**Background**

Rental houses and aerial film crews shoot chases and dives with an FPV drone: a small aircraft flown through the pilot's video goggles, carrying a full cinema camera. They work on location, fly many short sorties a day and repair their own aircraft. We expect to sell 100 a year.

**Goals**

- Carry up to 2 kg of payload. The usual camera with lens weighs 1.2 kg. Its body is 101 wide, 97.5 high and 92 mm deep, with a 1/4-20 thread in its base and a 7 to 17 V, 37 W supply.
- Fly 0.07 h on one pack at a mean 1,000 W, and chase at 100 km/h.
- Land under control after losing any one motor or propeller.
- Give a picture free of visible vibration.
- Tilt the camera on location from at least 15° down to 35° up, in steps of 10° or less. For some shots it must face aft.
- Let the crew read the heading by lights from ahead and behind.
- Change packs without tools.

**Constraints**

- With propellers and camera fitted: at most 700 wide, 550 long and 280 mm high, to suit the transport case.
- Take-off mass with the usual camera: 5 kg at most.
- Moving propeller parts at least 30 mm above flat ground.
- Packs are the crews' own: six-cell, 22.2 V, 5.2 Ah, 49 x 137 x 43 mm, 740 g.
- Control link at 900 MHz, video link at 5.8 GHz.
- Outdoor use in dry weather.
- Price: €3,500 at most without camera and pack. Tooling must pay back within the first year.
- The maker is a general product shop with machining, sheet metal, welding, sheet cutting, polymer printing and small-scale moulding. Regular suppliers provide castings, extrusions, composites, circuit boards, finishing and electronics.

---

**Thrust inside a 700 x 550 case**

I start from the weight. With the usual camera I allow 4.5 kg at take-off, and 5.3 kg with the full 2 kg payload. Hover then takes 44 N or 52 N.

Landing after a motor failure rules out four single rotors. Four 10.5 inch propellers would fit the case and would use less power, but losing one leaves a corner with no thrust. Eight 9 inch rotors in a flat ring need centres on a radius of 228.6 / (2 sin 22.5°) = 299 mm. That makes the aircraft at least 780 mm long and wide, too big for the case. So I stack the eight in four coaxial pairs, turning in opposite senses. Over the tips this measures 600 x 470 mm, with 241 - 228.6 = 12 mm between front and rear discs.

Each rotor hovers at 44 / 8 = 5.5 N. At 1,000 W each motor takes 125 W. At about 7,000 rpm (733 rad/s) that is at most 0.17 N m. A size 3115 outrunner of 1050 rpm/V gives 0.36 N m at 40 A and 0.55 N m at 60 A. Thrust grows with torque, so a rotor at 60 A should give at least 5.5 x 0.55 / 0.17 = 18 N. Thrust also grows roughly with power to the two-thirds, so even with 60 A drawn from the pack it would be 5.5 x (60 / 5.6)^(2/3) = 27 N, which I keep as the upper bound. After a failure with 2 kg aboard, the surviving rotor of that pair needs 13 N. The 4.5 inch pitch suits the chase speed: 100 km/h needs 14,600 rpm without slip, and the motor runs at 23,300 rpm unloaded.

**Arms that lift the lower propellers**

The lower propellers lie 54 mm below their boom. Level arms at fuselage height would put them below ground, and matching the clearance I want would take legs about 70 mm longer. Instead each arm rises at 32° to a T-joint that holds a fore-and-aft boom, with a pair at each end. The lower blades pass about 40 mm above the ground and the lower shaft ends 36 mm. The rotors' tops lean 3° outward. With only two arms, both at mid-length, the nose is free for the pilot camera and video unit, and the tail for the battery plug.

Arms and booms share one octagonal tube, 26 mm across with a 1.5 mm wall. The octagon carries twist by its shape and gives the clamps slopes to bear on. As an upper bound, four rotors at 60 A each pull 107 N on one arm. At the root's mouth, 80 mm inboard of the boom's axis, that makes 8.5 N m, and 8,500 / 847 mm³ = 10 MPa. Bolt holes may raise it to 40 MPa, half of the laminate's 80 MPa. Strength therefore does not call for carbon. I take phenolic laminate for tubes and plates: it costs less, insulates, and lets both radio bands through. The price is stiffness. At 7 GPa a boom with its 0.3 kg pod should ring near 210 Hz, which a rotor meets at about 12,600 rpm. The arm, with both pods on its free 49 mm, should ring near 115 Hz, at hover speed: its tube must be carbon unless a sum of the whole frame clears it. Carbon would ring well above that, and for the booms it is the first change to make if trials go badly.

The T-joints and roots are milled from aluminium 6061-T6. At 100 aircraft a year a casting pattern saves little, and the tube seats would be machined anyway. Each seat has 0.1 mm of play, and a slit lets the upright bolts draw it onto the tube. Each motor sits on a milled clamp half, and four M3 screws pull two halves together round the boom. A key on each half stands in a hole of the boom, so a pod needs no jig and cannot creep.

**A flat fuselage**

Two routed 2.5 mm plates stand 20 mm apart on six turned posts and the two roots. The boards lie in one row between them: a speed controller, the flight controller and a second speed controller, all on grommets over one heavy-copper power board. Dry-weather use lets me cut cooling vents in the plates instead of sealing a case.

The front controller drives the four upper motors and the rear one the four lower, so each corner is shared between both. Twenty-four phase wires run inside the tubes, six in each boom half and twelve in each arm. Printed separators keep them off the through bolts.

The pack feeds a QS8 plug rated at 110 A lasting and 200 A in bursts. The flight controller holds the sum to those figures. At 110 A I expect about 80 N, 1.5 times the weight with full payload. Converters on the power board supply 14.4 V to the camera and 9 V to the video unit, each behind a 3 A fuse. The 900 MHz antennas sit across the nose and upright at the tail. The 5.8 GHz pair rises from the T-joints.

**Keeping rotor shake out of the picture**

I could isolate the camera alone, about 1.4 kg with its mount. With the pack on the same deck the sprung mass is about 2.2 kg, and the same gel rings some 20% lower. The pack behind also balances the camera in front. The deck is a 3 mm routed plate on six gel dampers, with 1.5 mm of travel each way. The dampers stand evenly, 84 mm apart in two rows, so the deck also goes on turned round for aft shots.

The camera plate tilts on a milled cradle and base. Holes every 7.5° on one 22.5 mm radius would lie 2.9 mm apart and run into each other at 3 mm diameter, so I stagger them in two rows. One lock screw a side holds the angle. With both out, a disc spring on the pivot should hold the camera by friction, about 1.5 N m against 0.9. A 2 kg camera makes that 0.9 into 1.5, so the spring must be stronger. The upper discs reach in to 72 mm from the centre line and the camera's flank is at 50.5, which leaves 21 mm. The strap and its ring take up to 7 of that.

**Printed parts and bought parts**

Light covers, separators, antenna holders, port holder and the battery socket's holder and cap are printed in PA12. The light covers are the most numerous of the outer printed parts at 400 a year, and even they would not repay a mould in the first year. Motors, propellers, controllers, radios, gel bushes, straps and screws are bought.

**Building and mending it**

The heavy leads are soldered to the power board and battery socket on the bench, and the boards go onto the bottom plate. Each wing is built next: boom into T-joint, pods onto the boom, leads through the empty boom, its separators, then the arm, its leads and separator, and the root. The top plate closes the fuselage. Tail holder, deck, camera and pack follow, then the propellers, and camera and battery are plugged in last.

A propeller comes off with one nut. A motor is bench work, because its leads run through the tubes to soldered pads under the top plate. That avoids connectors in 24 phase wires, but stays open: crews repair on location, so the buyer must agree to it or the motors need connectors.

**Check against the brief**

- Payload 2 kg: to be tested. The arm stress is at most about 40 MPa, and lasting thrust should be 1.5 times the weight.
- 0.07 h: to be tested. 22.2 V x 5.2 Ah = 115 Wh, and 80% of it at 1,000 W lasts 0.092 h. Hovering with 2 kg should leave little over 0.07 h.
- 100 km/h, landing on seven rotors, a steady picture and visible lights: to be tested. The arm's 115 Hz and the boom's 210 Hz are the main doubts for the picture. Front and rear lights still need different colours.
- Tilt: met, 20° down to 40° up in 7.5° steps, against 15°, 35° and 10°. At full down tilt the camera plate's front corners pass about 8 mm from the lower front blades. Deck travel and blade bending come off that, so the gap must be worked out or the corners trimmed.
- Facing aft: to be tested. The deck turns round, but the pack then needs a 200 mm extension lead, and the camera's clearance to the tail antenna at steep down tilt must be tried.
- Pack change without tools: missed. Two hook-and-loop straps and a plug pulled by hand need no tools, but that hand is too near a propeller.
- Size: met, 600 x 470 mm, and 236 mm high at the lens with the camera fully up, within 700 x 550 x 280 mm.
- Take-off mass: not shown. 4.5 kg is my allowance against 5 kg; to 3.2 kg of bought parts, camera and pack, the rest must be added up.
- Ground clearance: met, 36 mm at the lower shaft ends against 30 mm.
- Supply and links: met, 14.4 V against 7 to 17 V, with antennas for 900 MHz and 5.8 GHz. The crews' 22.2 V packs must carry a QS8 plug, which the buyer must confirm.
- Dry weather: met, but motors and boards are open, so rain grounds the aircraft.
- Price: not costed. Phenolic sheet and tube, printed nylon, no moulds and bought electronics serve it, but it must be costed against €3,500.
- Tooling: not shown. The octagonal tube's mandrel must pay back within the year.

The main supply has no fuse, since nothing may cut it in the air. Pulling the battery plug is the only isolation on the ground.

**A battery plug beside the blades**

The plug stands 19 mm from the sweep of the lower port rear propeller, at blade height, so a motor that starts can cut the hand on it. Before release the socket must move to where that hand is clear of every disc. The likely place is on the centre line, 20 mm behind the deck, where the plug would stand about 68 mm from the nearest sweep. Still to be worked out are a holder that reaches at least 86 mm behind the fuselage plates, passes under the moving deck and bears the pull on the plug, the way of the heavy leads to it, and its clearance to the camera facing aft. The model doesn't have this change yet: it still shows the socket beside that propeller.

design.py (build123d, millimetres) builds the pieces and their assembly, and ends with product, the parts list, where each made piece names the folder of its shop programs. Its other words: bodies: what moves as one, the first standing still; joins: how the copies of a body hold; joints: a tree, each at 0 in the pose drawn; after: joints that move first; holds_by: the pair that keeps a setting, or hand, or load; stops: copies that meet at the end of a range; cables: drawn only; order: each copy with the way it comes from, and how far; show: about six seconds of the product at work; comes_out: pulls right out; bends: pressed aside as the other moves; yearly: how many are made in a year; spec: the ratings, loads, sizes and flows of such a product; drives: what moves each axis; tools: tool points with their payload; balances: it walks, flies, swims or balances. Part 1 of 3:

FILE: design.py
import math
from functools import cache

from build123d import *

# Coaxial X8 cinema lifter. x to port, y aft, z up; the nose points to -y.

# Fasteners
M2, M3, M4, M5, M12, QUARTER = 2, 3, 4, 5, 12, 6.35
M2_FREE, M3_FREE, BOLT_HOLE = 2.4, 3.4, 3.2
M2_CORE, M3_CORE, M4_CORE, TAP_DEPTH, CLINCH_HOLE = 1.6, 2.5, 3.3, 8, 4.2
NUT_H, NUT_FLATS = 2.4, 5.5  # ISO 4032, M3
INSERT_D, INSERT_L = 4, 6  # heat-set, M3
SINK_D, SPOT_FACE = 6.72, 9  # for ISO 10642 M3, and for a 5.5 socket
LEAD_IN, EDGE_BREAK = 0.4, 0.3
PRINT_PLAY, GLUE_PLAY, TAB_PLAY = 0.5, 0.3, 0.25  # across a printed pocket, one that is glued, and a routed slot
TAB_END_PLAY, TAB_RELIEF = 0.1, 1.1  # along a routed slot; a round relief at each of its corners

# Fuselage
FOOT_D, FOOT_H, FOOT_WEB, FOOT_AT = 14, 17, 6, (46.5, 69)
PLATE_T, DECK_T, POST_D, POST_H = 2.5, 3, 5.5, 20
Z_FLOOR = FOOT_H + PLATE_T
Z_ROOF = Z_FLOOR + POST_H
Z_TOP = Z_ROOF + PLATE_T
NOSE_Y, TAIL_Y, HULL_X = -166, 115, 86
HULL_SIDE = [(28, -141, 12), (28, -108, 25), (39, -93, 14), (49, -86, 14), (71, -52, 10), (HULL_X, -24, 8)]  # x, y, corner radius
HULL_TAIL = [(HULL_X, 24, 8), (71, 52, 10), (45.5, 86, 25), (45.5, TAIL_Y, 5)]
NOSE_POSTS, TAIL_POST, HOLDER_SCREW = [(18.5, -148.5), (23, -112)], (40, 109.5), (40, 97)
NOSE_X, ARM_NOTCH = 16.5, [(66, 15.8, 3), (54, 9.5, 3)]
NOSE_CROSS, NOSE_CROSS_Y, NOSE_WINDOW, NOSE_WINDOW_AT, NOSE_HOLE_AT = (10, 18, 4), -122, (8, 8, 1.8), (6, -92.5), (15, -114)
HULL_HOLES = [(4, (45, 63)), (M2_FREE, (52, 55))]  # spare, at each corner of the top plate: diameter, place
HULL_SLOT, HULL_SLOT_AT, TAIL_SLOT, TAIL_SLOT_Y = (20, 4), (35.5, 62), (10, 8), 104
FLOOR_VENT, ROOF_VENT = (16, 18, 4), (26, 26, 5)  # cooling
COAX_SLOT, COAX_SLOT_Y = 4, -146  # the nose antenna's lead lies in it, below the pilot camera's swing

# Arms and booms: octagonal tube
BOOM_X, BOOM_Z, ROTOR_Y = 183, 101, 120.5
RISE, LEAN = 32, 3
KNEE = RISE + LEAN
TUBE, TUBE_CORNER, TUBE_R = 26, 6, 1.6
TUBE_WALL = 1.5
SEAT_PLAY = 0.1  # across flats and slopes alike; the upright bolts draw it out
SEAT, SEAT_CORNER = TUBE + SEAT_PLAY, TUBE_CORNER + SEAT_PLAY * (1 - math.sqrt(0.5))
SEAT_RELIEF = 4.2  # a round relief in each corner of a seat
SLEEVE, SLEEVE_CORNER = 30, 6.5
SLIT, SLIT_OFF = 1, 6
ARM_FROM, TEE_MOUTH, ROOT_MOUTH, ARM_TO = 19, 45, 94, 128  # along the arm, from the boom's axis
ARM_BOLT_IN, ARM_BOLT_STEP = 6.5, 6
TEE_HALF, BOOM_BOLT_Y, BOOM_BOLT_STEP = 45, 37.5, 10
FLARE_R, FLARE_FROM, FLARE_HALF = 20, 34, 33.5
FLUTE_AT, FLUTE_RING, FLUTE_R = (-29.5, 29.7, 4), 11.5, 3
TEE_SLIT, BOOM_SLIT, ROOT_SLIT = 20, 28, 20  # each runs on past the upright bolt that draws it shut
WIRE_WAY = (21, 22, 4.2)  # window from boom to arm: high, wide, corner radius
SMA_HOLE, SMA_PITCH, SMA_FLANGE, SMA_PLATE, SMA_EYE = 5, 12.2, 1.6, (15.9, 5.7), 2.6  # SMA two-hole flange jack
SLEEVE_SLANT = (SLEEVE - SLEEVE_CORNER) / math.sqrt(2)
FIN, FIN_SPAN, GUARD_D, GUARD_MOUTH = 1.2, TUBE - 2 * TUBE_WALL - PRINT_PLAY, 5.8, 4.8  # the separators' cross, and their sleeves round the bolts
LIP = (TUBE - 1, 1, 4)  # over both lips of a boom's separator: wide, thick, high

# Arm root
ROOT_X, ROOT_WEB, ROOT_WALL, ROOT_HALF, ROOT_FORK = 49, 4, HULL_X - 0.5, 19.5, 76
ROOT_WING = [(58.5, 52.5, 3.5), (67.5, 56.5, 3.5), (ROOT_WALL, 23.5, 6)]
ROOT_SCREWS = [(53, 15), (79.5, 23), (65, 50)]
ROOT_WINDOW, ROOT_WINDOW_Y = (16, 13, 3.2), 36
ROOT_WAY, ROOT_WAY_Z, ROOT_WAY_TO = (22, 15.5, 3.2), 29.5, 79  # wire way into the fuselage
THROAT, THROAT_UP, THROAT_TO = (16, 22, 4.2), 3, 140

# Pods
CLAMP_H, CLAMP_T, CLAMP_GAP, CLAMP_WAIST = 20, 2.5, 0.5, 13.5
CLAMP_SCREW, CLAMP_BOSS = (16, 18), 3.2
CLAMP_X, CLAMP_Y = CLAMP_SCREW[0] + CLAMP_BOSS, CLAMP_SCREW[1] + CLAMP_BOSS
CRADLE_Y = CLAMP_SCREW[1] - CLAMP_BOSS
CLAMP_TAPER, CLAMP_EYE, STRUT = 0.7, 10, 2.2
BOOM_HALF = ROTOR_Y + CLAMP_Y
KEY_W, KEY_Z, KEY_HOLE = 2.4, 11.7, 7.2  # the inner cradle's key, and its hole in the boom
BAND_H, BAND_PLAY, SHIELD_H, SHIELD_Y = 8, 0.2, 21.5, 29
LIGHT_BOARD, LIGHT_Y, LIGHT_PAD_X, DIFFUSER = (9, 19, 1), 25, -3, (4, 17, 1.5)
SEGMENTS, SEGMENT_SEAM = 6, (0.2, 0.3)  # of the light strip; the seams between them: wide, deep

# Motor, size 3115, and its propeller
MOTOR_CIRCLE, MOTOR_FOOT_D, MOTOR_FOOT, MOTOR_TUBE = 19, 26, 4.5, 13  # the 3115 mount: four M3 on a 19 bolt circle
STATOR_D, STATOR_H, STATOR_Z, TEETH, POLES = 31, 15, 8, 12, 14
BELL_D, BELL_BORE, BELL_Z, BELL_RIM, BELL_TOP, SPOKES = 37.1, 35, 5.5, 26.5, 30, 7
BELL_SEAM, LEAD_Z, LEAD_SLEEVE = 23.5, 2.9, (9, 17, 3)  # where the bell's top meets its flux ring; the sleeve over the three leads: wide, reach, high
BEARING, BEARING_Z, SHAFT_TOP, COLLAR = (5, 11, 5), (2, 18), 45, 0.6  # 685ZZ
PROP_R, PROP_PITCH, HUB_D, HUB_H, PROP_NUT_H = 114.3, 114.3, 18, 8, 6.5
BLADE = [(6, 9, 5), (13, 12, 3.8), (23, 19, 2.8), (36, 22.5, 2.3), (55, 20.5, 1.9), (78, 16.5, 1.5), (98, 13, 1.1), (110, 10.5, 0.9), (PROP_R, 5, 0.6)]  # radius, chord, thickness
BLADE_STEEPEST = 31

# Isolation deck
GEL_D, GEL_H, GEL_NECK, DAMPER_SLEEVE, CAP_H = 15, 4, 9, 5, 10.5
SLEEVE_FOOT_D, SLEEVE_FOOT_T = 8, 0.8
CAP_BORE, CAP_SINK, GEL_GIVE, GEL_SQUEEZE = 6, 2.5, 1.5, 0.5
DAMPER_X, DAMPER_Y, DAMPER_STEP, LOBE_R = 33.5, -3, 84, 9.5
DAMPER_YS = [DAMPER_Y + k * DAMPER_STEP for k in (-1, 0, 1)]  # evenly spaced, so that the deck also goes on reversed, for rearward shots
Z_ISO = Z_TOP + GEL_H
Z_DECK = Z_ISO + DECK_T
ISO_X, ISO_TAIL, ISO_BAY = 31.5, 155, -85
ISO_SLOT, ISO_SLOT_X, ISO_SLOT_YS, ISO_HOLE_AT, ISO_EYE, ISO_EYE_AT = (18, 3.5), 23, (-69, -45, -21), (10, -76), 10, (6.5, 143)
CORD_HOLE, CORD_BORE, CORD_Y, CORD_FLANGE_D, CORD_FLANGE_T = 10, 6, 6.5, 12.4, 1  # camera supply and its grommets
CORD_SHIFT = 2 * (CORD_Y - DAMPER_Y)  # the top plate's slot lies under the deck's cord hole either way round
BATTERY, BATTERY_Y, BATTERY_PAD, BATTERY_EDGE = (49, 137, 43), 82, 5, 3
Z_BATTERY = Z_DECK + BATTERY_PAD
STRAP_W, STRAP_T, STRAP_SLOT, RING_WIRE, RING_H = 20, 1.6, (24.5, 3.5), 1.6, 10
BATTERY_STRAP_YS, BATTERY_STRAP_X, BATTERY_ARCH = (47, 126), 26, 22  # the arch's slope, over the pack's leads
BATTERY_SLOT = (STRAP_W + 1.2, 3.5)

# Camera tilt; sizes along the camera plate count from the pivot
PIVOT_Y, PIVOT_Z, PIVOT_D = -26, 79.5, 5
PIVOT_SHOULDER, PIVOT_END = 5, 5  # a shoulder screw in each cheek of the base
DISC, DISC_FREE = (15, 5.2, 0.7), 1.25  # under the port one; at 0.9 high it presses cheek on cheek with 700 N
TILT, TILT_DOWN, TILT_UP, TILT_STEP = 10, -20, 40, 7.5
INDEX_RADII = (22.5, 17.3)  # two staggered rows
BASE_X, BASE_Y, BASE_T, BASE_CHEEK, BASE_SCREW, BASE_ROOT = 13, 25, 5, 4, (8.5, 21.3), 2.1
BASE_WEB = BASE_T + 0.8
CRADLE_PLAY, CRADLE_CHEEK, CRADLE_UNDER, CRADLE_T = 0.05, 4.1, 5.5, 5
CRADLE_X = BASE_X + CRADLE_PLAY + CRADLE_CHEEK
CRADLE_FROM, CRADLE_TO = -34, 12
CRADLE_SCREWS = [(x, y) for x in (-5, 5) for y in (-29, 6)]
H_PLATE = CRADLE_UNDER + CRADLE_T
H_PAD, CAMERA_PAD = H_PLATE + DECK_T, 2
CAMERA_PLATE = [(35, -107, 3), (45, -91, 8), (63, -89, 8), (63, -36, 30), (90.5, -3, 5), (50, 28, 20)]
PLATE_HOLES, WING_SLOT, WING_SLOT_AT, WING_SLOT_TURN = [(80, -4), (28, -100), (14.5, -93)], (14, 3), (60, 11), 36
QUARTER_SLOT, QUARTER_SLOT_YS = (20, 6.5), (-50, -93)  # for the 1/4-20 camera screw; on the centre line only, which keeps the camera 21 from the propellers
CAMERA_STRAP_YS, CAMERA_STRAP_X, CAMERA_SCREW_Y = (-70, -13), 56, -46
CAMERA_W, CAMERA_H, CAMERA_FRONT, CAMERA_BACK, CAMERA_CORNER = 101, 97.5, -80, 12, 7
H_CAMERA = H_PAD + CAMERA_PAD
H_LENS = H_CAMERA + CAMERA_H / 2
MOUNT_Y, LENS_L, LENS_D = -87, 42.5, 60

# Nose
PILOT_AT, PILOT_W, PILOT_H, PILOT_FACE, PILOT_TILT, PILOT_RANGE, PILOT_ARC = (-159, 32), 21, 19, 9, 15, (0, 40), 6.5
CHEEK_BACK, NOTCH_Y, TAB_SHORT = -136, -148.5, 0.2
FLOOR_TAB, FLOOR_TAB_Y, ROOF_TAB = 10, -156.5, 6  # each cheek has a tab in both plates
ROOF_TAB_Y = CHEEK_BACK - ROOF_TAB / 2
CHEEK_X = (PILOT_W + PLATE_T) / 2
CHEEK_PAD, CHEEK_PAD_Y, CHEEK_SQUEEZE = (29, 4, 2), -145.3, 0.4  # under the top plate; it presses both cheeks onto the bottom plate with about 20 N
VIDEO, VIDEO_Y, VIDEO_FEET, VIDEO_HOLES = (38, 32, 15), -119, 2.5, 25.5  # four M2 on 25.5 x 25.5
DIPOLE_HALF, DIPOLE_HUB_D, DIPOLE_HUB_L, DIPOLE_AT = 75, 4.5, 38, (-172.5, 19.7)
DIPOLE_HUB = [(DIPOLE_HUB_D / 2, DIPOLE_HUB_L / 2 - 4), (1.4, DIPOLE_HUB_L / 2)]  # its tapered end: radius, distance from the middle
CLIP_X, CLIP_WALL, CLIP_GRIP, CLIP_BARB, SADDLE_W = (9, 17.5), 1.1, 0.05, 0.3, 8
HOLDER_T, TAIL_PAD, TAIL_BODY = 1.5, 3.5, 8

# Tail
MAST_AT, MAST_TURN, MAST_H = (49.5, 115, Z_TOP), (-9.8, 4.6, 0), 57
MAST_TOP, TIE_W, TIE_H, FEED_H = (8, 10), 2.5, MAST_H - 4, MAST_H - 10
MAST_SLOT = 2.4  # down its front, for the lead that leaves the side of the antenna's hub
PLUG, PLUG_AT, PLUG_PINS, PLUG_PIN_D = (13, 26), (41.5, 150), 13, 8  # QS8
PLUG_COVER, PLUG_NOSE, PLUG_GRIP = (10, 23), 12, (16, 11, 0.8)  # over the solder cups; the plug's way into the socket; the sunk grip on each flank
Z_CUPS, Z_SHOULDER, Z_GRIP, Z_MOUTH, Z_PLUG = 23, 32, 35, 52, 70
SOCKET_WALLS, SOCKET_FLOOR = (1.7, 1), 2  # the holder's cradle and its ledge
GUSSET_GAP, GUSSET_FLAT = 1, 5  # under the holder's arm, from behind the top plate down to the cradle's floor
SOCKET_SEAT = PLUG_AT[0] + (PLUG[0] + PRINT_PLAY) / 2  # the cradle is open to port; its cap lies on this face
SOCKET_CAP_T, SOCKET_SCREW_Y, SOCKET_SCREW_Z, SOCKET_BOSS = 2.5, 17.5, 44, 9
USB_AT, USB_Y, USB_BODY = (-25, 27), 118, (14, 16, 7.5)
PORT_DEEP, PEG_D = 15, 4
PORT_PEG = (USB_AT[0], TAIL_Y - PORT_DEEP / 2)

# Boards
STACK, STACK_YS = 30.5, (-62, 0, 62)  # M3 on 30.5 x 30.5
POWER_BOARD, POWER_Y, PCB, INSULATOR_T = (56, 184, 2), 6, 1.6, 0.5
GROMMET_D, GROMMET_WAIST, GROMMET_UNDER, GROMMET_OVER, GROMMET_SQUEEZE = 6, 4, 2.1, 1.5, 0.2
Z_POWER = Z_FLOOR + NUT_H
Z_COPPER = Z_POWER + POWER_BOARD[2]
Z_STACK = Z_COPPER + NUT_H + GROMMET_UNDER
ESC, ESC_PAD_STEP, FLIGHT_BOARD = (45, 44), 4.4, 38
ESC_SUPPLY = {"plus": (9, -19), "minus": (-9, -19)}  # its pads, on its own axes
ESC_TURNS = (-1, 1)  # the front one is turned half a turn, and its feed with it
FEED_Y, FEED_HOLE = 26, 2.6
FEED_PADS = [{pole: (turn * x, turn * FEED_Y) for pole, (x, _) in ESC_SUPPLY.items()} for turn in ESC_TURNS]
INLET_PADS, INLET_HOLE = {"plus": (2, 91), "minus": (18, 91)}, 4.8
HEADER_REACH, FLOAT_ROOM = 3.4, 2.2  # a JST XH header's body, inboard of its pins; free between it and the floating flight controller
OUTLET_X, OUTLET_Y = FLIGHT_BOARD / 2 + FLOAT_ROOM + HEADER_REACH, 3
OUTLETS = {"camera": (-OUTLET_X, -OUTLET_Y), "video": (OUTLET_X, OUTLET_Y)}
RECEIVER, RECEIVER_Y = (22, 12, 4), -96

LOW = (Align.CENTER, Align.CENTER, Align.MIN)
HIGH = (Align.CENTER, Align.CENTER, Align.MAX)


def sin(angle):
    return math.sin(math.radians(angle))


def cos(angle):
    return math.cos(math.radians(angle))


def both_sides(points):
    return [(s * x, *rest) for x, *rest in points for s in (1, -1)]


def both_ends(points):
    return [(x, s * y) for x, y in points for s in (1, -1)]


def mirrored(half):
    """A closed outline from its port half."""
    return [*half, *[(-x, *rest) for x, *rest in reversed(half) if x]]


def outline(corners, plane=Plane.XY):
    """A face from corners (x, y) or (x, y, radius)."""
    with BuildSketch(plane) as face:
        area = sum(a[0] * b[1] - b[0] * a[1] for a, b in zip(corners, corners[1:] + corners[:1]))
        Polygon(*[c[:2] for c in (corners if area > 0 else corners[::-1])], align=None)
        for x, y, radius in (c for c in corners if len(c) > 2 and c[2]):
            fillet(face.vertices().sort_by_distance((x, y, 0))[0], radius)
    return face.sketch


def octagon(across, corner, radius=0, plane=Plane.XY, turn=0):
    with BuildSketch(plane) as face:
        Rectangle(across, across, rotation=turn)
        chamfer(face.vertices(), corner)
        if radius:
            fillet(face.vertices(), radius)
    return face.sketch


def seat_section(plane=Plane.XY, turn=0):
    half, short = SEAT / 2, SEAT / 2 - SEAT_CORNER
    with BuildSketch(plane) as face:
        add(octagon(SEAT, SEAT_CORNER, TUBE_R, turn=turn))
        with PolarLocations(0, 4, turn):
            x, y = half - SEAT_RELIEF * cos(22.5), short - SEAT_RELIEF * sin(22.5)
            with Locations((x - 0.06, y), (x - 0.06, -y)):
                Circle(SEAT_RELIEF)
    return face.sketch


def turned(corners):
    """The half section of a round piece: (radius, z)."""
    return outline(corners, Plane.XZ)


def across_y(y=0):
    """A plane square to y, with x and z as its own axes; it faces forward."""
    return Plane.XZ.offset(-y)


def square(pitch):
    return [(x * pitch / 2, y * pitch / 2) for x in (1, -1) for y in (1, -1)]


POSTS = both_sides([*NOSE_POSTS, TAIL_POST])
ROOT_HOLES = both_sides(both_ends(ROOT_SCREWS))
FEET = both_sides(both_ends([FOOT_AT]))
DAMPERS = both_sides([(DAMPER_X, y) for y in DAMPER_YS])
STACK_HOLES = [(x, y + centre) for centre in STACK_YS for x, y in square(STACK)]
VIDEO_SCREWS = [(x, y + VIDEO_Y) for x, y in square(VIDEO_HOLES)]
BASE_SCREWS = both_sides(both_ends([BASE_SCREW]))
SOCKET_SCREWS = [Pos(SOCKET_SEAT, PLUG_AT[1] + end * SOCKET_SCREW_Y, SOCKET_SCREW_Z) * Rot(0, 90, 0) for end in (-1, 1)]
JACK_SCREWS = both_ends([(0, SMA_PITCH / 2)])
CLAMP_SCREWS = both_sides(both_ends([CLAMP_SCREW]))
MOTOR_SCREWS = square(MOTOR_CIRCLE * cos(45))
KEY_HOLES = both_ends([(0, ROTOR_Y - CLAMP_SCREW[1])])
ARM_BOLTS = [(TEE_MOUTH - ARM_BOLT_IN, -1), (ROOT_MOUTH + ARM_BOLT_IN, 1)]  # the fore-and-aft bolt, and the way to the upright one
TEE_HOLES, SOCKET_HOLES = [[Pos(-along, 0, 0) * Rot(90, 0, 0), Pos(-along - way * ARM_BOLT_STEP, 0, 0)] for along, way in ARM_BOLTS]
BOOM_HOLES = [place for s in (1, -1) for place in (Pos(0, s * BOOM_BOLT_Y, 0) * Rot(0, 90, 0), Pos(0, s * (BOOM_BOLT_Y - BOOM_BOLT_STEP), 0))]
INDEX_HOLES = [(INDEX_RADII[k % 2], TILT_DOWN + k * TILT_STEP - TILT) for k in range(round((TILT_UP - TILT_DOWN) / TILT_STEP) + 1)]
ARM_PLACE = Pos(BOOM_X, 0, BOOM_Z) * Rot(0, -RISE, 0)
ROOT_ORIGIN = Pos(0, 0, Z_FLOOR)
ROOT_ARM = Plane(ROOT_ORIGIN.inverse() * ARM_PLACE)  # the arm's axes, seen from the root
TEE_BOOM = Rot(0, KNEE, 0)  # the boom's axes, seen from the T-joint
SMA_PLACE = Rot(0, 45, 0) * Pos(0, 0, SLEEVE_SLANT)  # on the boom's outer upper slope


# Plates

def tab_slot(tab):
    """Along y, for a cheek's tab of that length, which bears on its flat ends."""
    wide, long = PLATE_T + TAB_PLAY, tab + TAB_END_PLAY
    with BuildSketch() as face:
        Rectangle(wide, long)
        with GridLocations(wide, long - 2 * TAB_RELIEF, 2, 2):
            Circle(TAB_RELIEF)
    return face.sketch


def make_bottom_plate():
    with BuildPart() as plate:
        with BuildSketch():
            add(outline(mirrored([(COAX_SLOT / 2, COAX_SLOT_Y, 1.8), (COAX_SLOT / 2, NOSE_Y, 1), (NOSE_X, NOSE_Y, 3), *HULL_SIDE, *HULL_TAIL])))
            with Locations(*POSTS, *ROOT_HOLES, *STACK_HOLES):
                Circle(BOLT_HOLE / 2, mode=Mode.SUBTRACT)
            with Locations(*FEET):
                Circle(CLINCH_HOLE / 2, mode=Mode.SUBTRACT)
            with Locations(*VIDEO_SCREWS):
                Circle(M2_FREE / 2, mode=Mode.SUBTRACT)
            with Locations(*both_sides([(CHEEK_X, FLOOR_TAB_Y)])):
                add(tab_slot(FLOOR_TAB), mode=Mode.SUBTRACT)
            with Locations((0, VIDEO_Y)):
                RectangleRounded(*FLOOR_VENT, mode=Mode.SUBTRACT)
        extrude(amount=PLATE_T)
    return plate.part


def make_top_plate():
    notch = CHEEK_X + (PLATE_T + TAB_PLAY) / 2
    half = [(HULL_X, ARM_NOTCH[0][1], 2), *ARM_NOTCH]
    arm_notch = [*[(x, -y, r) for x, y, r in half], *reversed(half)]
    with BuildPart() as plate:
        with BuildSketch():
            add(outline(mirrored([(notch, NOTCH_Y, 1.1), (notch, NOSE_Y + 2, 1), (NOSE_X + 1, NOSE_Y + 2, 2), *HULL_SIDE, *arm_notch, *HULL_TAIL])))
            with Locations(*POSTS, *ROOT_HOLES, *both_sides([NOSE_HOLE_AT])):
                Circle(BOLT_HOLE / 2, mode=Mode.SUBTRACT)
            with Locations(*DAMPERS, HOLDER_SCREW):
                Circle(CLINCH_HOLE / 2, mode=Mode.SUBTRACT)
            for d, spot in HULL_HOLES:
                with Locations(*both_sides(both_ends([spot]))):
                    Circle(d / 2, mode=Mode.SUBTRACT)
            with Locations(*both_sides([(CHEEK_X, ROOF_TAB_Y)])):
                add(tab_slot(ROOF_TAB), mode=Mode.SUBTRACT)
            with Locations((0, NOSE_CROSS_Y)):
                SlotOverall(NOSE_CROSS[0], NOSE_CROSS[2], mode=Mode.SUBTRACT)
                SlotOverall(*NOSE_CROSS[1:], rotation=90, mode=Mode.SUBTRACT)
            with Locations(*both_sides([NOSE_WINDOW_AT])):
                RectangleRounded(*NOSE_WINDOW, mode=Mode.SUBTRACT)
            with Locations(*both_sides(both_ends([HULL_SLOT_AT]))):
                SlotOverall(*HULL_SLOT, rotation=90, mode=Mode.SUBTRACT)
            with Locations(PORT_PEG):
                Circle((PEG_D + PRINT_PLAY) / 2, mode=Mode.SUBTRACT)
            with Locations((0, TAIL_SLOT_Y)):
                SlotOverall(*TAIL_SLOT, mode=Mode.SUBTRACT)
            with Locations((0, DAMPER_Y)):
                SlotCenterToCenter(CORD_SHIFT, CORD_HOLE, rotation=90, mode=Mode.SUBTRACT)
            with Locations((0, STACK_YS[0]), (0, STACK_YS[2])):
                RectangleRounded(*ROOF_VENT, mode=Mode.SUBTRACT)
        extrude(amount=PLATE_T)
        with Locations(*[(x, y, PLATE_T) for x, y in both_sides(NOSE_POSTS)]):
            CounterSinkHole(BOLT_HOLE / 2, SINK_D / 2, counter_sink_angle=90)
    return plate.part


def make_isolation_plate():
    with BuildPart() as plate:
        with BuildSketch() as face:
            add(outline(mirrored([(0, ISO_BAY + 2, 60), (ISO_X, DAMPER_YS[0] - 6), (ISO_X, ISO_TAIL, 12)])))
            with Locations(*DAMPERS):
                Circle(LOBE_R)
            necks = [v for v in face.vertices() if any(abs(math.dist((v.X, v.Y), c) - LOBE_R) < 0.01 and abs(v.X) < DAMPER_X for c in DAMPERS)]
            fillet(necks, 10)
            with Locations(*DAMPERS):
                Circle(GEL_NECK / 2, mode=Mode.SUBTRACT)
            with Locations(*[(x, y + PIVOT_Y) for x, y in BASE_SCREWS]):
                Circle(CLINCH_HOLE / 2, mode=Mode.SUBTRACT)
            with Locations(*both_sides([ISO_HOLE_AT])):
                Circle(BOLT_HOLE / 2, mode=Mode.SUBTRACT)
            with Locations(*both_sides([(ISO_SLOT_X, y) for y in ISO_SLOT_YS])):
                SlotOverall(*ISO_SLOT, rotation=90, mode=Mode.SUBTRACT)
            with Locations(*both_sides([(BATTERY_STRAP_X, y) for y in BATTERY_STRAP_YS])):
                SlotOverall(*BATTERY_SLOT, rotation=90, mode=Mode.SUBTRACT)
            with Locations((0, CORD_Y)):
                Circle(CORD_HOLE / 2, mode=Mode.SUBTRACT)
            with Locations(*both_sides([ISO_EYE_AT])):
                Circle(ISO_EYE / 2, mode=Mode.SUBTRACT)
        extrude(amount=DECK_T)
    return plate.part


def make_camera_plate():
    with BuildPart() as plate:
        with BuildSketch():
            add(outline(mirrored(CAMERA_PLATE)))
            with Locations(*CRADLE_SCREWS, *both_sides(PLATE_HOLES)):
                Circle(BOLT_HOLE / 2, mode=Mode.SUBTRACT)
            with Locations(*both_sides([(CAMERA_STRAP_X, y) for y in (*CAMERA_STRAP_YS, sum(CAMERA_STRAP_YS) / 2)])):
                SlotOverall(*STRAP_SLOT, rotation=90, mode=Mode.SUBTRACT)
            with Locations(*[(0, y) for y in QUARTER_SLOT_YS]):
                SlotOverall(*QUARTER_SLOT, rotation=90, mode=Mode.SUBTRACT)
            with Locations(*[Pos(*at) * Rot(0, 0, -math.copysign(WING_SLOT_TURN, at[0])) for at in both_sides([WING_SLOT_AT])]):
                SlotOverall(*WING_SLOT, mode=Mode.SUBTRACT)
        extrude(amount=DECK_T)
    return plate.part


def pilot_arc(tilt):
    """Where the pilot camera's lower screw lies at a tilt, from its pivot: (y, z)."""
    return -PILOT_ARC * sin(tilt - PILOT_TILT), -PILOT_ARC * cos(tilt - PILOT_TILT)


def make_camera_cheek():
    """Flat: its x is the product's y, its y the height. The pad bears on the shoulder between its upper tab and its hoop; the reversed deck floats over the hoop."""
    y, z = PILOT_AT
    back, front, hoop = FLOOR_TAB_Y + FLOOR_TAB / 2, FLOOR_TAB_Y - FLOOR_TAB / 2, NOTCH_Y - 1.5
    low, high, shoulder = FOOT_H + TAB_SHORT, Z_TOP - TAB_SHORT, Z_ROOF - CHEEK_PAD[2] + CHEEK_SQUEEZE
    with BuildPart() as cheek:
        with BuildSketch():
            add(outline([(CHEEK_BACK, Z_FLOOR), (CHEEK_BACK, high, 0.5), (CHEEK_BACK - ROOF_TAB, high, 0.5), (CHEEK_BACK - ROOF_TAB, shoulder, 1.1),
                         (hoop, shoulder, 1.1), (hoop, Z_TOP + 1.5, 2), (-171, 45, 6), (-177.5, 36, 10), (-174.5, 24.5, 4), (-167, Z_FLOOR + 3, 2), (-165.5, Z_FLOOR),
                         (front - 2.4, Z_FLOOR), (front - 2.4, Z_FLOOR + 1.5, 1.1), (front, Z_FLOOR + 1.5, 1.1), (front, low, 0.5),
                         (back, low, 0.5), (back, Z_FLOOR + 1.5, 1.1), (back + 2.4, Z_FLOOR + 1.5, 1.1), (back + 2.4, Z_FLOOR)]))
            add(outline([(-164, 41.5, 1.5), (-169.5, 41.5, 2.5), (-174, 36, 6), (-171.5, 27, 2), (-166, 25.5, 1.2), (-165.5, 35, 8)]), mode=Mode.SUBTRACT)
            with Locations((y, z)):
                Circle(M2_FREE / 2, mode=Mode.SUBTRACT)
            arc = [(y + a, z + b) for a, b in map(pilot_arc, (PILOT_RANGE[0], PILOT_TILT, PILOT_RANGE[1]))]
            SlotArc(Edge.make_three_point_arc(*arc), M2 + 0.1, mode=Mode.SUBTRACT)
        extrude(amount=PLATE_T)
    return cheek.part


def make_cheek_pad():
    """At its free thickness."""
    with BuildPart() as pad:
        with BuildSketch():
            RectangleRounded(*CHEEK_PAD[:2], 1)
        extrude(amount=CHEEK_PAD[2])
    return pad.part


def make_post():
    with BuildPart() as post:
        Cylinder(POST_D / 2, POST_H, align=LOW)
        chamfer(post.edges().filter_by(GeomType.CIRCLE), EDGE_BREAK)
        Hole(M3_CORE / 2)
        with Locations((0, 0, TAP_DEPTH / 2), (0, 0, POST_H - TAP_DEPTH / 2)):
            Cylinder(M3 / 2, TAP_DEPTH, mode=Mode.SUBTRACT)
    return post.part


# Arms

def tube_section(plane=Plane.XY):
    with BuildSketch(plane) as face:
        add(octagon(TUBE, TUBE_CORNER, TUBE_R))
        add(octagon(TUBE - 2 * TUBE_WALL, TUBE_CORNER - 2 * TUBE_WALL * (1 - sin(45)), 1), mode=Mode.SUBTRACT)
    return face.sketch


def make_arm_tube():
    """Along -x from the boom's axis."""
    with BuildPart() as tube:
        extrude(tube_section(Plane.YZ.offset(-ARM_TO)), ARM_TO - ARM_FROM)
        with Locations(*TEE_HOLES, *SOCKET_HOLES):
            Hole(BOLT_HOLE / 2)
    return tube.part


def make_boom_tube():
    with BuildPart() as tube:
        extrude(tube_section(across_y()), BOOM_HALF, both=True)
        with Locations(*BOOM_HOLES):
            Hole(BOLT_HOLE / 2)
        with Locations(*KEY_HOLES):
            Hole(KEY_HOLE / 2)
        with BuildSketch(Plane(Rot(0, -90 - KNEE, 0))):  # wire way to the arm
            RectangleRounded(*WIRE_WAY)
        extrude(amount=TUBE, mode=Mode.SUBTRACT)
        with Locations(Rot(0, 45, 0)):
            Cylinder(SMA_HOLE / 2, TUBE, align=LOW, mode=Mode.SUBTRACT)
            with Locations(*JACK_SCREWS):  # room for the screws' tips
                Cylinder(M2_FREE / 2, TUBE, align=LOW, mode=Mode.SUBTRACT)
    return tube.part


def flare_plan():
    """The arm socket of the T-joint from above, flaring into the boom's sleeve."""
    half = SLEEVE / 2
    rise = FLARE_HALF - half
    end = FLARE_FROM - math.sqrt(FLARE_R ** 2 - (FLARE_R - rise) ** 2)
    with BuildSketch() as face:
        with BuildLine():
            Polyline((-TEE_MOUTH, 0), (-TEE_MOUTH, half), (-FLARE_FROM, half))
            TangentArc((-FLARE_FROM, half), (-end, FLARE_HALF), tangent=(1, 0))
            Polyline((-end, FLARE_HALF), (0, FLARE_HALF), (0, 0))
            mirror(about=Plane.XZ)
        make_face()
    return face.sketch


@cache
def tee_body():
    with BuildPart() as body:
        extrude(flare_plan(), SLEEVE / 2, both=True)
        flanks = [e for e in body.edges() if abs(e.center().Z) > SLEEVE / 2 - 0.01 and SLEEVE / 2 - 0.01 < abs(e.center().Y) < FLARE_HALF - 0.1 and e.center().X < -1]
        chamfer(flanks, SLEEVE_CORNER)
        extrude(octagon(SLEEVE, SLEEVE_CORNER, 0, across_y(), -KNEE), TEE_HALF, both=True)
    return body.part


def make_t_joint():
    """The arm runs along -x, the boom along y."""
    with BuildPart() as tee:
        add(tee_body())
        with Locations(FLUTE_AT, (FLUTE_AT[0], -FLUTE_AT[1], FLUTE_AT[2])):
            Torus(FLUTE_RING, FLUTE_R, rotation=(0, 0, 180), mode=Mode.SUBTRACT)
        extrude(seat_section(across_y(), -KNEE), TEE_HALF, both=True, mode=Mode.SUBTRACT)
        extrude(seat_section(Plane.YZ.offset(-TEE_MOUTH)), TEE_MOUTH - ARM_FROM, mode=Mode.SUBTRACT)
        mouths = [e for f in tee.faces().filter_by(GeomType.PLANE) if max(abs(f.center().Y) - TEE_HALF, -f.center().X - TEE_MOUTH) > -0.01 for w in f.inner_wires() for e in w.edges()]
        chamfer(mouths, LEAD_IN)
        with BuildSketch(Plane(Rot(0, -90, 0))):
            RectangleRounded(*WIRE_WAY)
        extrude(amount=ARM_FROM, mode=Mode.SUBTRACT)
        with Locations(*TEE_HOLES, *[TEE_BOOM * place for place in BOOM_HOLES]):
            Cylinder(BOLT_HOLE / 2, SLEEVE + 2, mode=Mode.SUBTRACT)
        with Locations((-TEE_MOUTH, 0, -SLIT_OFF)):
            Box(2 * TEE_SLIT, 2 * SLEEVE, SLIT, mode=Mode.SUBTRACT)
        with Locations(*[TEE_BOOM * place * Pos(0, 0, -SLEEVE / 2) for place in BOOM_HOLES[1::2]]):  # spot faces for the nuts
            Cylinder(SPOT_FACE / 2, 6, align=HIGH, mode=Mode.SUBTRACT)
        with BuildSketch(Plane(TEE_BOOM * Rot(0, 90, 0))):
            with Locations((-SLIT_OFF, TEE_HALF), (-SLIT_OFF, -TEE_HALF)):
                SlotOverall(2 * BOOM_SLIT, SLIT, rotation=90)
        extrude(amount=SLEEVE, mode=Mode.SUBTRACT)
        with Locations(TEE_BOOM * SMA_PLACE):
            Cylinder(SMA_HOLE / 2, 8, mode=Mode.SUBTRACT)
            with Locations(*JACK_SCREWS):
                Cylinder(M2 / 2, 8, mode=Mode.SUBTRACT)
    return tee.part


def root_plan():
    """The root's block and its two wings, which stand between the fuselage plates."""
    half = [(ROOT_X, ROOT_HALF, 4), (ROOT_FORK, ROOT_HALF, 3.2), *ROOT_WING]
    return outline([*half, *[(x, -y, r) for x, y, r in reversed(half)]])


def along_root(distance):
    """A plane square to the arm at that distance from the boom; it faces up the arm."""
    return Plane(ROOT_ARM.from_local_coords((-distance, 0, 0)), x_dir=(0, 1, 0), z_dir=ROOT_ARM.x_dir)


@cache
def root_body():
    with BuildPart() as body:
        extrude(octagon(SLEEVE, SLEEVE_CORNER, 0, along_root(ROOT_MOUTH)), -70)
        split(bisect_by=Plane.XY)
        split(bisect_by=Plane.YZ.offset(ROOT_X + ROOT_WEB))
        extrude(root_plan(), POST_H)
    return body.part


def make_arm_root():
    """Port side, standing on z = 0."""
    with BuildPart() as root:
        add(root_body())
        extrude(seat_section(along_root(ROOT_MOUTH)), ROOT_MOUTH - ARM_TO, mode=Mode.SUBTRACT)
        chamfer(root.faces().sort_by(Axis((0, 0, 0), ROOT_ARM.x_dir))[-1].inner_wires()[0].edges(), LEAD_IN)
        with BuildSketch(along_root(ARM_TO)):
            with Locations((0, THROAT_UP)):
                RectangleRounded(*THROAT, rotation=90)
        extrude(amount=ARM_TO - THROAT_TO, mode=Mode.SUBTRACT)
        with BuildSketch(Plane.YZ.offset(ROOT_X)):
            with Locations((0, ROOT_WAY_Z - Z_FLOOR)):
                RectangleRounded(*ROOT_WAY)
        extrude(amount=ROOT_WAY_TO - ROOT_X, mode=Mode.SUBTRACT)
        with BuildSketch(Plane.YZ.offset(ROOT_X)):
            with Locations((ROOT_WINDOW_Y, POST_H / 2), (-ROOT_WINDOW_Y, POST_H / 2)):
                RectangleRounded(*ROOT_WINDOW)
        extrude(amount=HULL_X - ROOT_X, mode=Mode.SUBTRACT)
        with Locations(*[ROOT_ARM.location * place for place in SOCKET_HOLES]):
            Cylinder(BOLT_HOLE / 2, SLEEVE + 2, mode=Mode.SUBTRACT)
        with Locations(ROOT_ARM.location * Pos(-ROOT_MOUTH, 0, SLIT_OFF)):
            Box(2 * ROOT_SLIT, SLEEVE + 2, SLIT, mode=Mode.SUBTRACT)
        with Locations(*both_ends(ROOT_SCREWS)):
            Cylinder(M3_CORE / 2, POST_H, align=LOW, mode=Mode.SUBTRACT)
            with Locations((0, 0, TAP_DEPTH / 2), (0, 0, POST_H - TAP_DEPTH / 2)):
                Cylinder(M3 / 2, TAP_DEPTH, mode=Mode.SUBTRACT)
    return root.part


def separator_cross(plane, length, bolts):
    """A cross in the tube, with a funnelled sleeve round each bolt; the wires lie in its four corners."""
    with BuildPart() as cross:
        with BuildSketch(plane):
            Rectangle(FIN_SPAN, FIN)
            Rectangle(FIN, FIN_SPAN)
        extrude(amount=length)
        with Locations(*bolts):
            Cylinder(GUARD_D / 2, FIN_SPAN)
            with Locations(Pos(0, 0, FIN_SPAN / 2), Rot(180, 0, 0) * Pos(0, 0, FIN_SPAN / 2)):
                CounterSinkHole(M3_FREE / 2, GUARD_MOUTH / 2, FIN_SPAN, counter_sink_angle=50)
    return cross.part


def make_wire_separator():
    """On the boom's axes. It is pushed in by its web until the lips meet the tube's end; its sleeves are then under the bolt holes."""
    start, end = BOOM_BOLT_Y + 4, BOOM_HALF + LIP[1]
    with BuildPart() as separator:
        add(separator_cross(across_y(start), BOOM_BOLT_STEP + 8, BOOM_HOLES[:2]))
        with Locations((0, (start + end) / 2)):
            Box(FIN_SPAN, end - start, FIN)
        extrude(outline([(start, FIN_SPAN / 2), (start, -FIN_SPAN / 2), (end, -LIP[2] / 2), (end, LIP[2] / 2)], Plane.YZ), FIN / 2, both=True)  # the rib runs out where the leads come in
        with Locations(*both_sides([(LIP[0] / 2 - 2, BOOM_HALF + LIP[1] / 2)])):
            Box(4, *LIP[1:])
    return separator.part


def make_arm_separator():
    """As long as the arm's tube, so that the shoulders of both sockets keep it in place."""
    return separator_cross(Plane.YZ.offset(PRINT_PLAY / 2 - ARM_TO), ARM_TO - ARM_FROM - PRINT_PLAY, [*TEE_HOLES, *SOCKET_HOLES])


# Pods: the boom runs along y and ends toward +y

def clamp_plan():
    side = [(CLAMP_X, -CLAMP_Y, CLAMP_BOSS), (CLAMP_X, -CRADLE_Y, 3), (CLAMP_WAIST, -8, 8), (CLAMP_WAIST, 8, 8), (CLAMP_X, CRADLE_Y, 3), (CLAMP_X, CLAMP_Y, CLAMP_BOSS)]
    wire_notch = [(6.5, CLAMP_Y, 1), (4, CLAMP_Y - 1.8, 3.2)]
    return outline(mirrored(side + wire_notch))


def clamp_seat(plane=Plane.XY, keyed=False):
    """The vee that bears on the tube's two upper slopes; its key enters the tube's wall, and keeps the pod in its place along the boom."""
    side, slope, crown = SEAT / 2, TUBE - TUBE_CORNER, CLAMP_H - CLAMP_T - 0.5
    top = [(KEY_W / 2, slope - KEY_W / 2, 1.05), (KEY_W / 2, KEY_Z, 0.8)] if keyed else [(slope - crown, crown, 3.2)]
    return outline(mirrored([(side, -3), (side, slope - side, 1.1), *top]), plane)


def clamp_windows():
    top, side, slope = CLAMP_H - CLAMP_T, SEAT / 2 - 0.05, TUBE - TUBE_CORNER + STRUT * math.sqrt(2)
    return [[(s * (slope - top), top, 1.05), (s * side, top, 1.05), (s * side, slope - side, 1.05)] for s in (1, -1)]


def clamp_tapers():
    return [[(s * (CLAMP_X + CLAMP_TAPER), 19), (s * (CLAMP_X - CLAMP_TAPER), 6), (s * (CLAMP_X - CLAMP_TAPER), -1), (s * (CLAMP_X + 3), -1), (s * (CLAMP_X + 3), 19)] for s in (1, -1)]


def make_motor_clamp():
    with BuildPart() as clamp:
        extrude(Pos(0, 0, CLAMP_GAP) * clamp_plan(), CLAMP_H - CLAMP_GAP)
        Box(3 * CLAMP_X, 2 * CRADLE_Y, CLAMP_H - CLAMP_T, align=LOW, mode=Mode.SUBTRACT)
        with Locations((0, CLAMP_SCREW[1])):  # room for the light cover's band
            Box(3 * CLAMP_X, 4 * CLAMP_BOSS, BAND_H / 2 + BAND_PLAY, align=LOW, mode=Mode.SUBTRACT)
        extrude(clamp_seat(across_y()), -CLAMP_Y, mode=Mode.SUBTRACT)
        extrude(clamp_seat(across_y(), keyed=True), CLAMP_Y, mode=Mode.SUBTRACT)
        for corners in clamp_windows() + clamp_tapers():
            extrude(outline(corners, across_y()), CLAMP_Y, both=True, mode=Mode.SUBTRACT)
        with Locations(*CLAMP_SCREWS, *MOTOR_SCREWS):
            Hole(BOLT_HOLE / 2)
        Hole(CLAMP_EYE / 2)
    return clamp.part


def make_light_cover():
    back, wide, high, thick = CLAMP_Y + BAND_PLAY, *LIGHT_BOARD
    eye = SEAT / 2 + 0.15
    roof = [(CLAMP_X + 0.2, back + 1.6, 1.5), (14, back + 1.6), (5, SHIELD_Y)]
    with BuildPart() as cover:
        extrude(outline(mirrored([(eye, back), (eye, CRADLE_Y, 0.8), (CLAMP_X + 0.2, CRADLE_Y, 1.5), *roof])), BAND_H / 2, both=True)
        with BuildPart() as shield:
            extrude(outline(mirrored([(14, back), *roof[1:]])), SHIELD_H / 2, both=True)
            extrude(outline(mirrored([(8, -SHIELD_H / 2), (14, -BAND_H / 2), (14, BAND_H / 2), (8, SHIELD_H / 2)]), across_y(SHIELD_Y)), SHIELD_Y, mode=Mode.INTERSECT)
        with Locations(*both_sides([CLAMP_SCREW])):
            Hole(M3_FREE / 2)
        with Locations((0, LIGHT_Y + thick, 0)):  # wire channel, and the board's seat
            Box(wide + PRINT_PLAY, 10, SHIELD_H, align=(Align.CENTER, Align.MAX, Align.CENTER), mode=Mode.SUBTRACT)
            Box(wide - 1.4, 1.3, high - 1, align=(Align.CENTER, Align.MIN, Align.CENTER), mode=Mode.SUBTRACT)
        with Locations((0, back, 0)):  # pocket for the separator's lips
            Box(LIP[0] + PRINT_PLAY, 2 * LIP[1], LIP[2] + PRINT_PLAY, mode=Mode.SUBTRACT)
        with BuildSketch(across_y(SHIELD_Y)):
            RectangleRounded(DIFFUSER[0] + GLUE_PLAY, DIFFUSER[1] + GLUE_PLAY, 1.1)
        extrude(amount=SHIELD_Y - LIGHT_Y, mode=Mode.SUBTRACT)
    return cover.part


SEGMENT_YS = [DIFFUSER[1] * (k / SEGMENTS - 0.5) for k in range(1, SEGMENTS)]


def make_light_diffuser():
    with BuildPart() as diffuser:
        with BuildSketch():
            RectangleRounded(*DIFFUSER[:2], 1)
        extrude(amount=DIFFUSER[2])
        with Locations(*[(0, y, DIFFUSER[2]) for y in SEGMENT_YS]):
            Box(DIFFUSER[0], *SEGMENT_SEAM, align=HIGH, mode=Mode.SUBTRACT)
    return diffuser.part


def make_light_board():
    with BuildPart() as board:
        Box(*LIGHT_BOARD, align=LOW)
    return board.part


# Motor: z = 0 is its mounting face, the leads leave toward +y

def make_motor_base():
    with BuildPart() as base:
        with BuildSketch():
            Circle(MOTOR_FOOT_D / 2)
            with PolarLocations(MOTOR_FOOT_D / 2 + 0.4, 13, 135, 270, endpoint=True):  # flutes, but for where the leads leave
                Circle(1.3, mode=Mode.SUBTRACT)
        extrude(amount=MOTOR_FOOT)
        with BuildSketch(across_y(LEAD_SLEEVE[1])):
            with Locations((0, LEAD_Z)):
                SlotOverall(LEAD_SLEEVE[0], LEAD_SLEEVE[2])
        extrude(amount=LEAD_SLEEVE[1] - MOTOR_CIRCLE / 2)
        Cylinder(MOTOR_TUBE / 2 + 1, STATOR_Z, align=LOW)
        Cylinder(MOTOR_TUBE / 2, STATOR_Z + STATOR_H, align=LOW)
        Hole(BEARING[1] / 2 - 1)
        Cylinder(BEARING[1] / 2, BEARING_Z[0] + BEARING[2], align=LOW, mode=Mode.SUBTRACT)
        with Locations((0, 0, BEARING_Z[1])):
            Cylinder(BEARING[1] / 2, BEARING[2], align=LOW, mode=Mode.SUBTRACT)
        with Locations(*MOTOR_SCREWS):
            Cylinder(M3 / 2, MOTOR_FOOT, align=LOW, mode=Mode.SUBTRACT)
    return base.part


def stator_lamination():
    with BuildSketch(Plane.XY.offset(STATOR_Z)) as face:
        Circle(STATOR_D / 2)
        Circle(STATOR_D / 2 - 1, mode=Mode.SUBTRACT)
        with PolarLocations(STATOR_D / 2, TEETH, 180 / TEETH):
            Rectangle(4, 1.6, mode=Mode.SUBTRACT)
        with PolarLocations(11.5, TEETH):
            Rectangle(7, 2.2)
        Circle(8.5)
        Circle(MOTOR_TUBE / 2, mode=Mode.SUBTRACT)
    return face.sketch


def make_motor_stator():
    with BuildPart() as stator:
        extrude(stator_lamination(), STATOR_H)
    return stator.part

def make_motor_winding():
    with BuildPart() as coil:
        for radius, wide in ((8.7, 4.3), (14, 6.4)):
            with BuildSketch(Plane.YZ.offset(radius)):
                with Locations((0, STATOR_Z + STATOR_H / 2)):
                    RectangleRounded(wide, STATOR_H + 4, 1.8)
        loft()
        with Locations((11, 0, STATOR_Z)):
            Box(8, 2.2, STATOR_H, align=LOW, mode=Mode.SUBTRACT)
    with BuildPart() as winding:
        revolve(turned([(9.3, STATOR_Z - 3), (10.5, STATOR_Z - 3), (10.5, STATOR_Z - 1), (9.3, STATOR_Z - 1)]), Axis.Z)  # the links between the coils
        with PolarLocations(0, TEETH):
            add(coil.part)
    return winding.part


def make_motor_bearing():
    with BuildPart() as bearing:
        Cylinder(BEARING[1] / 2, BEARING[2], align=LOW)
        Hole(BEARING[0] / 2)
    return bearing.part


def make_motor_bell():
    top = STATOR_Z + STATOR_H
    with BuildPart() as bell:
        revolve(turned([(M5 / 2, top + COLLAR), (3.4, top + COLLAR), (5, top + 1.5), (5, BELL_TOP - 2.4), (BELL_BORE / 2, BELL_RIM - 1.6), (BELL_BORE / 2, BELL_Z), (BELL_D / 2, BELL_Z),
                        (BELL_D / 2, BELL_SEAM - 0.3), (BELL_D / 2 - 0.3, BELL_SEAM), (BELL_D / 2, BELL_SEAM + 0.3),
                        (BELL_D / 2, BELL_RIM - 0.4), (BELL_D / 2 - 0.4, BELL_RIM), (BELL_BORE / 2 - 0.6, BELL_RIM), (6.5, BELL_TOP), (M5 / 2, BELL_TOP)]), Axis.Z)
        with BuildSketch(Plane.XY.offset(top + 1)):
            with PolarLocations(0, SPOKES):
                add(outline([(7, -2, 1.2), (14.8, -5.9, 1.2), (16.6, 0), (14.8, 5.9, 1.2), (7, 2, 1.2)]))
        extrude(amount=BELL_TOP - top, mode=Mode.SUBTRACT)
    return bell.part


def make_motor_magnets():
    with BuildPart() as magnets:
        with BuildSketch(Plane.XY.offset(STATOR_Z)):
            Circle(BELL_BORE / 2)
            Circle(STATOR_D / 2 + 0.3, mode=Mode.SUBTRACT)
            with PolarLocations(STATOR_D / 2 + 0.6, POLES):
                Rectangle(2, 1.4, mode=Mode.SUBTRACT)
        extrude(amount=STATOR_H)
    return magnets.part


def make_motor_shaft():
    """With the end screw and washer under the lower bearing, and the collar that the bell sits on."""
    with BuildPart() as shaft:
        revolve(turned([(0, 0.3), (2.8, 0.3), (3.4, 1.2), (3.4, BEARING_Z[0]), (M5 / 2, BEARING_Z[0]), (M5 / 2, SHAFT_TOP - 0.5), (2, SHAFT_TOP), (0, SHAFT_TOP)]), Axis.Z)
        with Locations((0, 0, BEARING_Z[1] + BEARING[2])):
            Cylinder(3.4, COLLAR, align=LOW)
    return shaft.part


def blade_section(radius, chord, thick, hand):
    pitch = min(math.degrees(math.atan(PROP_PITCH / (2 * math.pi * radius))), BLADE_STEEPEST)
    camber = 0.035 * chord
    place = lambda along, up: (hand * (along * cos(pitch) - up * sin(pitch)), along * sin(pitch) + up * cos(pitch))
    stations = [(0.45, 0, 0), (0.37, 0.3, 0.65), (0.15, 0.9, 1), (-0.2, 0.9, 0.7), (-0.55, 0, 0)]  # from the leading edge: chord, camber, thickness
    with BuildSketch(Plane.YZ.offset(radius)) as face:
        with BuildLine():
            for side in (1, -1):
                Spline(*[place(a * chord, c * camber + side * t * thick / 2) for a, c, t in stations])
        make_face()
    return face.sketch


def propeller(hand):
    """9 x 4.5 inch, three blades; hand 1 lifts when it turns anticlockwise seen from above."""
    with BuildPart() as blade:
        loft([blade_section(*row, hand) for row in BLADE])
    with BuildPart() as screw:
        Cylinder(HUB_D / 2, HUB_H)
        chamfer(screw.edges().filter_by(GeomType.CIRCLE), 0.6)
        with PolarLocations(0, 3):
            add(blade.part)
        Hole(M5 / 2 + 0.02)
    return screw.part


def make_propeller_ccw():
    return propeller(1)


def make_propeller_cw():
    return propeller(-1)


def make_propeller_nut():
    with BuildPart() as nut:
        with BuildSketch():
            RegularPolygon(4, 6, major_radius=False)
        extrude(amount=PROP_NUT_H - 1.6)
        revolve(turned([(0, 0), (5.9, 0), (5.9, 0.7), (3.8, 1.6), (3.8, PROP_NUT_H, 0.8), (0, PROP_NUT_H)]), Axis.Z)
        Hole(M5 / 2)
    return nut.part


# Dampers and tilt mount

def make_gel_bush():
    """At its free height; the cap, screwed down on the sleeve, squeezes it to GEL_H."""
    with BuildPart() as bush:
        revolve(turned([(DAMPER_SLEEVE / 2, -GEL_SQUEEZE), (GEL_D / 2, -GEL_SQUEEZE, 1.2), (GEL_D / 2, GEL_H, 0.6), (GEL_NECK / 2, GEL_H), (GEL_NECK / 2, GEL_H + DECK_T / 2), (DAMPER_SLEEVE / 2, GEL_H + DECK_T / 2)]), Axis.Z)
    return bush.part


def make_damper_sleeve():
    """Its foot stands on the top plate well outside the press nut's hole, and beds in the lower bush."""
    with BuildPart() as sleeve:
        Cylinder(DAMPER_SLEEVE / 2, 2 * GEL_H + DECK_T, align=LOW)
        chamfer(sleeve.faces().sort_by(Axis.Z)[-1].edges(), EDGE_BREAK)
        Cylinder(SLEEVE_FOOT_D / 2, SLEEVE_FOOT_T, align=LOW)
        Hole(BOLT_HOLE / 2)
    return sleeve.part


CAP_PROFILE = [(5.5, 0), (5.5, 1), (5, 1.5), (5, 3.5), (4, 5), (4, 7), (5, 8.5), (5, CAP_H - 1), (4, CAP_H)]


def make_damper_cap():
    with BuildPart() as cap:
        revolve(turned([(0, 0), *CAP_PROFILE, (0, CAP_H)]), Axis.Z)
        with Locations((0, 0, CAP_H)):
            CounterBoreHole(BOLT_HOLE / 2, CAP_BORE / 2, CAP_SINK)
    return cap.part


def under_cradle(along, tilt):
    """A point of the cradle's underside at a tilt, from the pivot: (y, z)."""
    return along * cos(tilt) + CRADLE_UNDER * sin(tilt), CRADLE_UNDER * cos(tilt) - along * sin(tilt)


def index_spot(radius, angle):
    return -radius * sin(angle), -radius * cos(angle)


def base_side(plane=Plane.XY):
    """The tilt base from the side; its two shoulders stop the cradle at the ends of the range."""
    floor = Z_DECK - PIVOT_Z
    foot = floor + BASE_T
    return outline([(-BASE_Y, floor), (BASE_Y, floor), (BASE_Y, foot), (16.5, foot, BASE_ROOT), (17.5, -12, 10), (*under_cradle(CRADLE_TO, TILT_UP), 1), under_cradle(7, TILT_UP),
                    (1.2, 5.8, 4.5), under_cradle(-8, TILT_DOWN), (*under_cradle(-15, TILT_DOWN), 2), (-17.5, -12, 10), (-16.5, foot, BASE_ROOT), (-BASE_Y, foot)], plane)


def make_tilt_base():
    """The pivot is its x axis."""
    with BuildPart() as base:
        extrude(base_side(Plane.YZ), BASE_X, both=True)
        with Locations((0, 0, Z_DECK - PIVOT_Z + BASE_WEB)):
            Box(2 * (BASE_X - BASE_CHEEK), 2 * BASE_Y, 40, align=LOW, mode=Mode.SUBTRACT)
        with Locations(*BASE_SCREWS):
            Hole(BOLT_HOLE / 2)
        with Locations(Plane.YZ):
            Hole(M4 / 2)
            with Locations(*[index_spot(*hole) for hole in INDEX_HOLES]):
                Hole(M3 / 2)
    return base.part


def cradle_side(plane=Plane.XY):
    y, z = index_spot(INDEX_RADII[0] + 5, -TILT)
    strap, half, channel = CAMERA_STRAP_YS[1], STRAP_W / 2 + 2.5, H_PLATE - STRAP_T - 0.9
    return outline([(CRADLE_FROM, H_PLATE), (CRADLE_FROM, CRADLE_UNDER - 2, 1), (-13, -3, 10), (y - 7, z - 1, 5), (y + 6, z + 1, 5), (CRADLE_TO, CRADLE_UNDER - 2, 3), (CRADLE_TO, H_PLATE),
                    (strap + half, H_PLATE), (strap + half, channel, 2.1), (strap - half, channel, 2.1), (strap - half, H_PLATE)], plane)


def make_tilt_cradle():
    with BuildPart() as cradle:
        extrude(cradle_side(Plane.YZ), CRADLE_X, both=True)
        with Locations((0, 0, CRADLE_UNDER)):
            Box(2 * (BASE_X + CRADLE_PLAY), 100, 40, align=HIGH, mode=Mode.SUBTRACT)
        with Locations(*CRADLE_SCREWS):
            Hole(M3 / 2)
        with Locations(Plane.YZ):
            Hole(PIVOT_D / 2)
            with Locations(*[index_spot(radius, -TILT) for radius in INDEX_RADII]):
                Hole(BOLT_HOLE / 2)
    return cradle.part


def make_battery_pad():
    with BuildPart() as pad:
        with BuildSketch():
            RectangleRounded(BATTERY[0] - 5, BATTERY[1] - 27, 4)
        extrude(amount=BATTERY_PAD)
    return pad.part


def make_camera_pad():
    with BuildPart() as pad:
        with BuildSketch():
            with Locations((0, (CAMERA_FRONT + CAMERA_BACK) / 2)):
                RectangleRounded(CAMERA_W - 18, CAMERA_BACK - CAMERA_FRONT + 1, 4)
            with Locations(*CRADLE_SCREWS):
                Circle(3.5, mode=Mode.SUBTRACT)
            with Locations((0, QUARTER_SLOT_YS[0])):  # over the plate's slot, so that the camera shifts to balance
                SlotOverall(*[size + 1 for size in QUARTER_SLOT], rotation=90, mode=Mode.SUBTRACT)
        extrude(amount=CAMERA_PAD)
    return pad.part


# Printed holders, drawn where they sit

def dipole_hub(less):
    """The upper half of the hub's outline, with so much less radius."""
    return mirrored([(DIPOLE_HUB_L / 2, 0), *[(along, r - less) for r, along in reversed(DIPOLE_HUB)]])


def make_nose_holder():
    """Three fingers: a saddle, and two clips that pinch the dipole's hub and close over its tapers."""
    y, z = DIPOLE_AT
    x_post, y_post = NOSE_POSTS[0]
    under, inner, outer, hub = FOOT_H - HOLDER_T, *CLIP_X, across_y(y).shift_origin((0, y, z))
    with BuildPart() as holder:
        extrude(outline(mirrored([(outer, NOSE_Y - 1), (x_post + 4, y_post - 3, 3), (x_post + 4, y_post + 4, 3), (x_post - 4, y_post + 4, 3), (inner, y_post - 11, 3)]), Plane.XY.offset(FOOT_H)), -HOLDER_T)
        for start, wide in ((inner, outer - inner), (-outer, outer - inner), (-SADDLE_W / 2, SADDLE_W)):
            with BuildSketch(Plane.YZ.offset(start)):
                with Locations((y, z)):
                    Circle(DIPOLE_HUB_D / 2 + CLIP_WALL)
                add(outline([(y - 1.5, under, 1), (NOSE_Y - 1, under), (NOSE_Y - 1, FOOT_H), (y + 2.5, FOOT_H), (y + 2.5, z), (y - 1.5, z)]))
            extrude(amount=wide)
        revolve(outline(dipole_hub(CLIP_GRIP), hub), Axis((0, y, z), (1, 0, 0)), mode=Mode.SUBTRACT)
        for side in (1, -1):  # the clips' mouths
            extrude(outline([(along, side * r) for along, r in dipole_hub(CLIP_BARB)], hub), DIPOLE_HUB_D, mode=Mode.SUBTRACT)
        with Locations((0, y, z - 1.2)):  # the lead leaves over the saddle
            Box(SADDLE_W, 2 * DIPOLE_HUB_D, DIPOLE_HUB_D + 1, align=LOW, mode=Mode.SUBTRACT)
        with Locations(*both_sides([NOSE_POSTS[0]])):
            Hole(M3_FREE / 2)
    return holder.part


MAST = Pos(*MAST_AT) * Rot(*MAST_TURN)


def socket_ears():
    """The face on which the cradle's cap is screwed."""
    with BuildSketch(Plane.YZ.offset(SOCKET_SEAT)) as face:
        with Locations((PLUG_AT[1], SOCKET_SCREW_Z)):
            RectangleRounded(2 * SOCKET_SCREW_Y + SOCKET_BOSS, 2 * (Z_TOP + TAIL_BODY - SOCKET_SCREW_Z), 3)
    return face.sketch


def socket_key(side):
    """From the cradle's wall on that side into the battery socket's sunk grip; it bears the pull on the plug."""
    long, high, deep = PLUG_GRIP
    wall = Plane((PLUG_AT[0] + side * (PLUG[0] + PRINT_PLAY) / 2, PLUG_AT[1], Z_GRIP + high / 2), x_dir=(0, 1, 0), z_dir=(-side, 0, 0))
    with BuildPart() as key:
        with BuildSketch(wall):
            RectangleRounded(long - PRINT_PLAY, high - PRINT_PLAY, 1)
        extrude(amount=deep + PRINT_PLAY / 2)
    return key.part
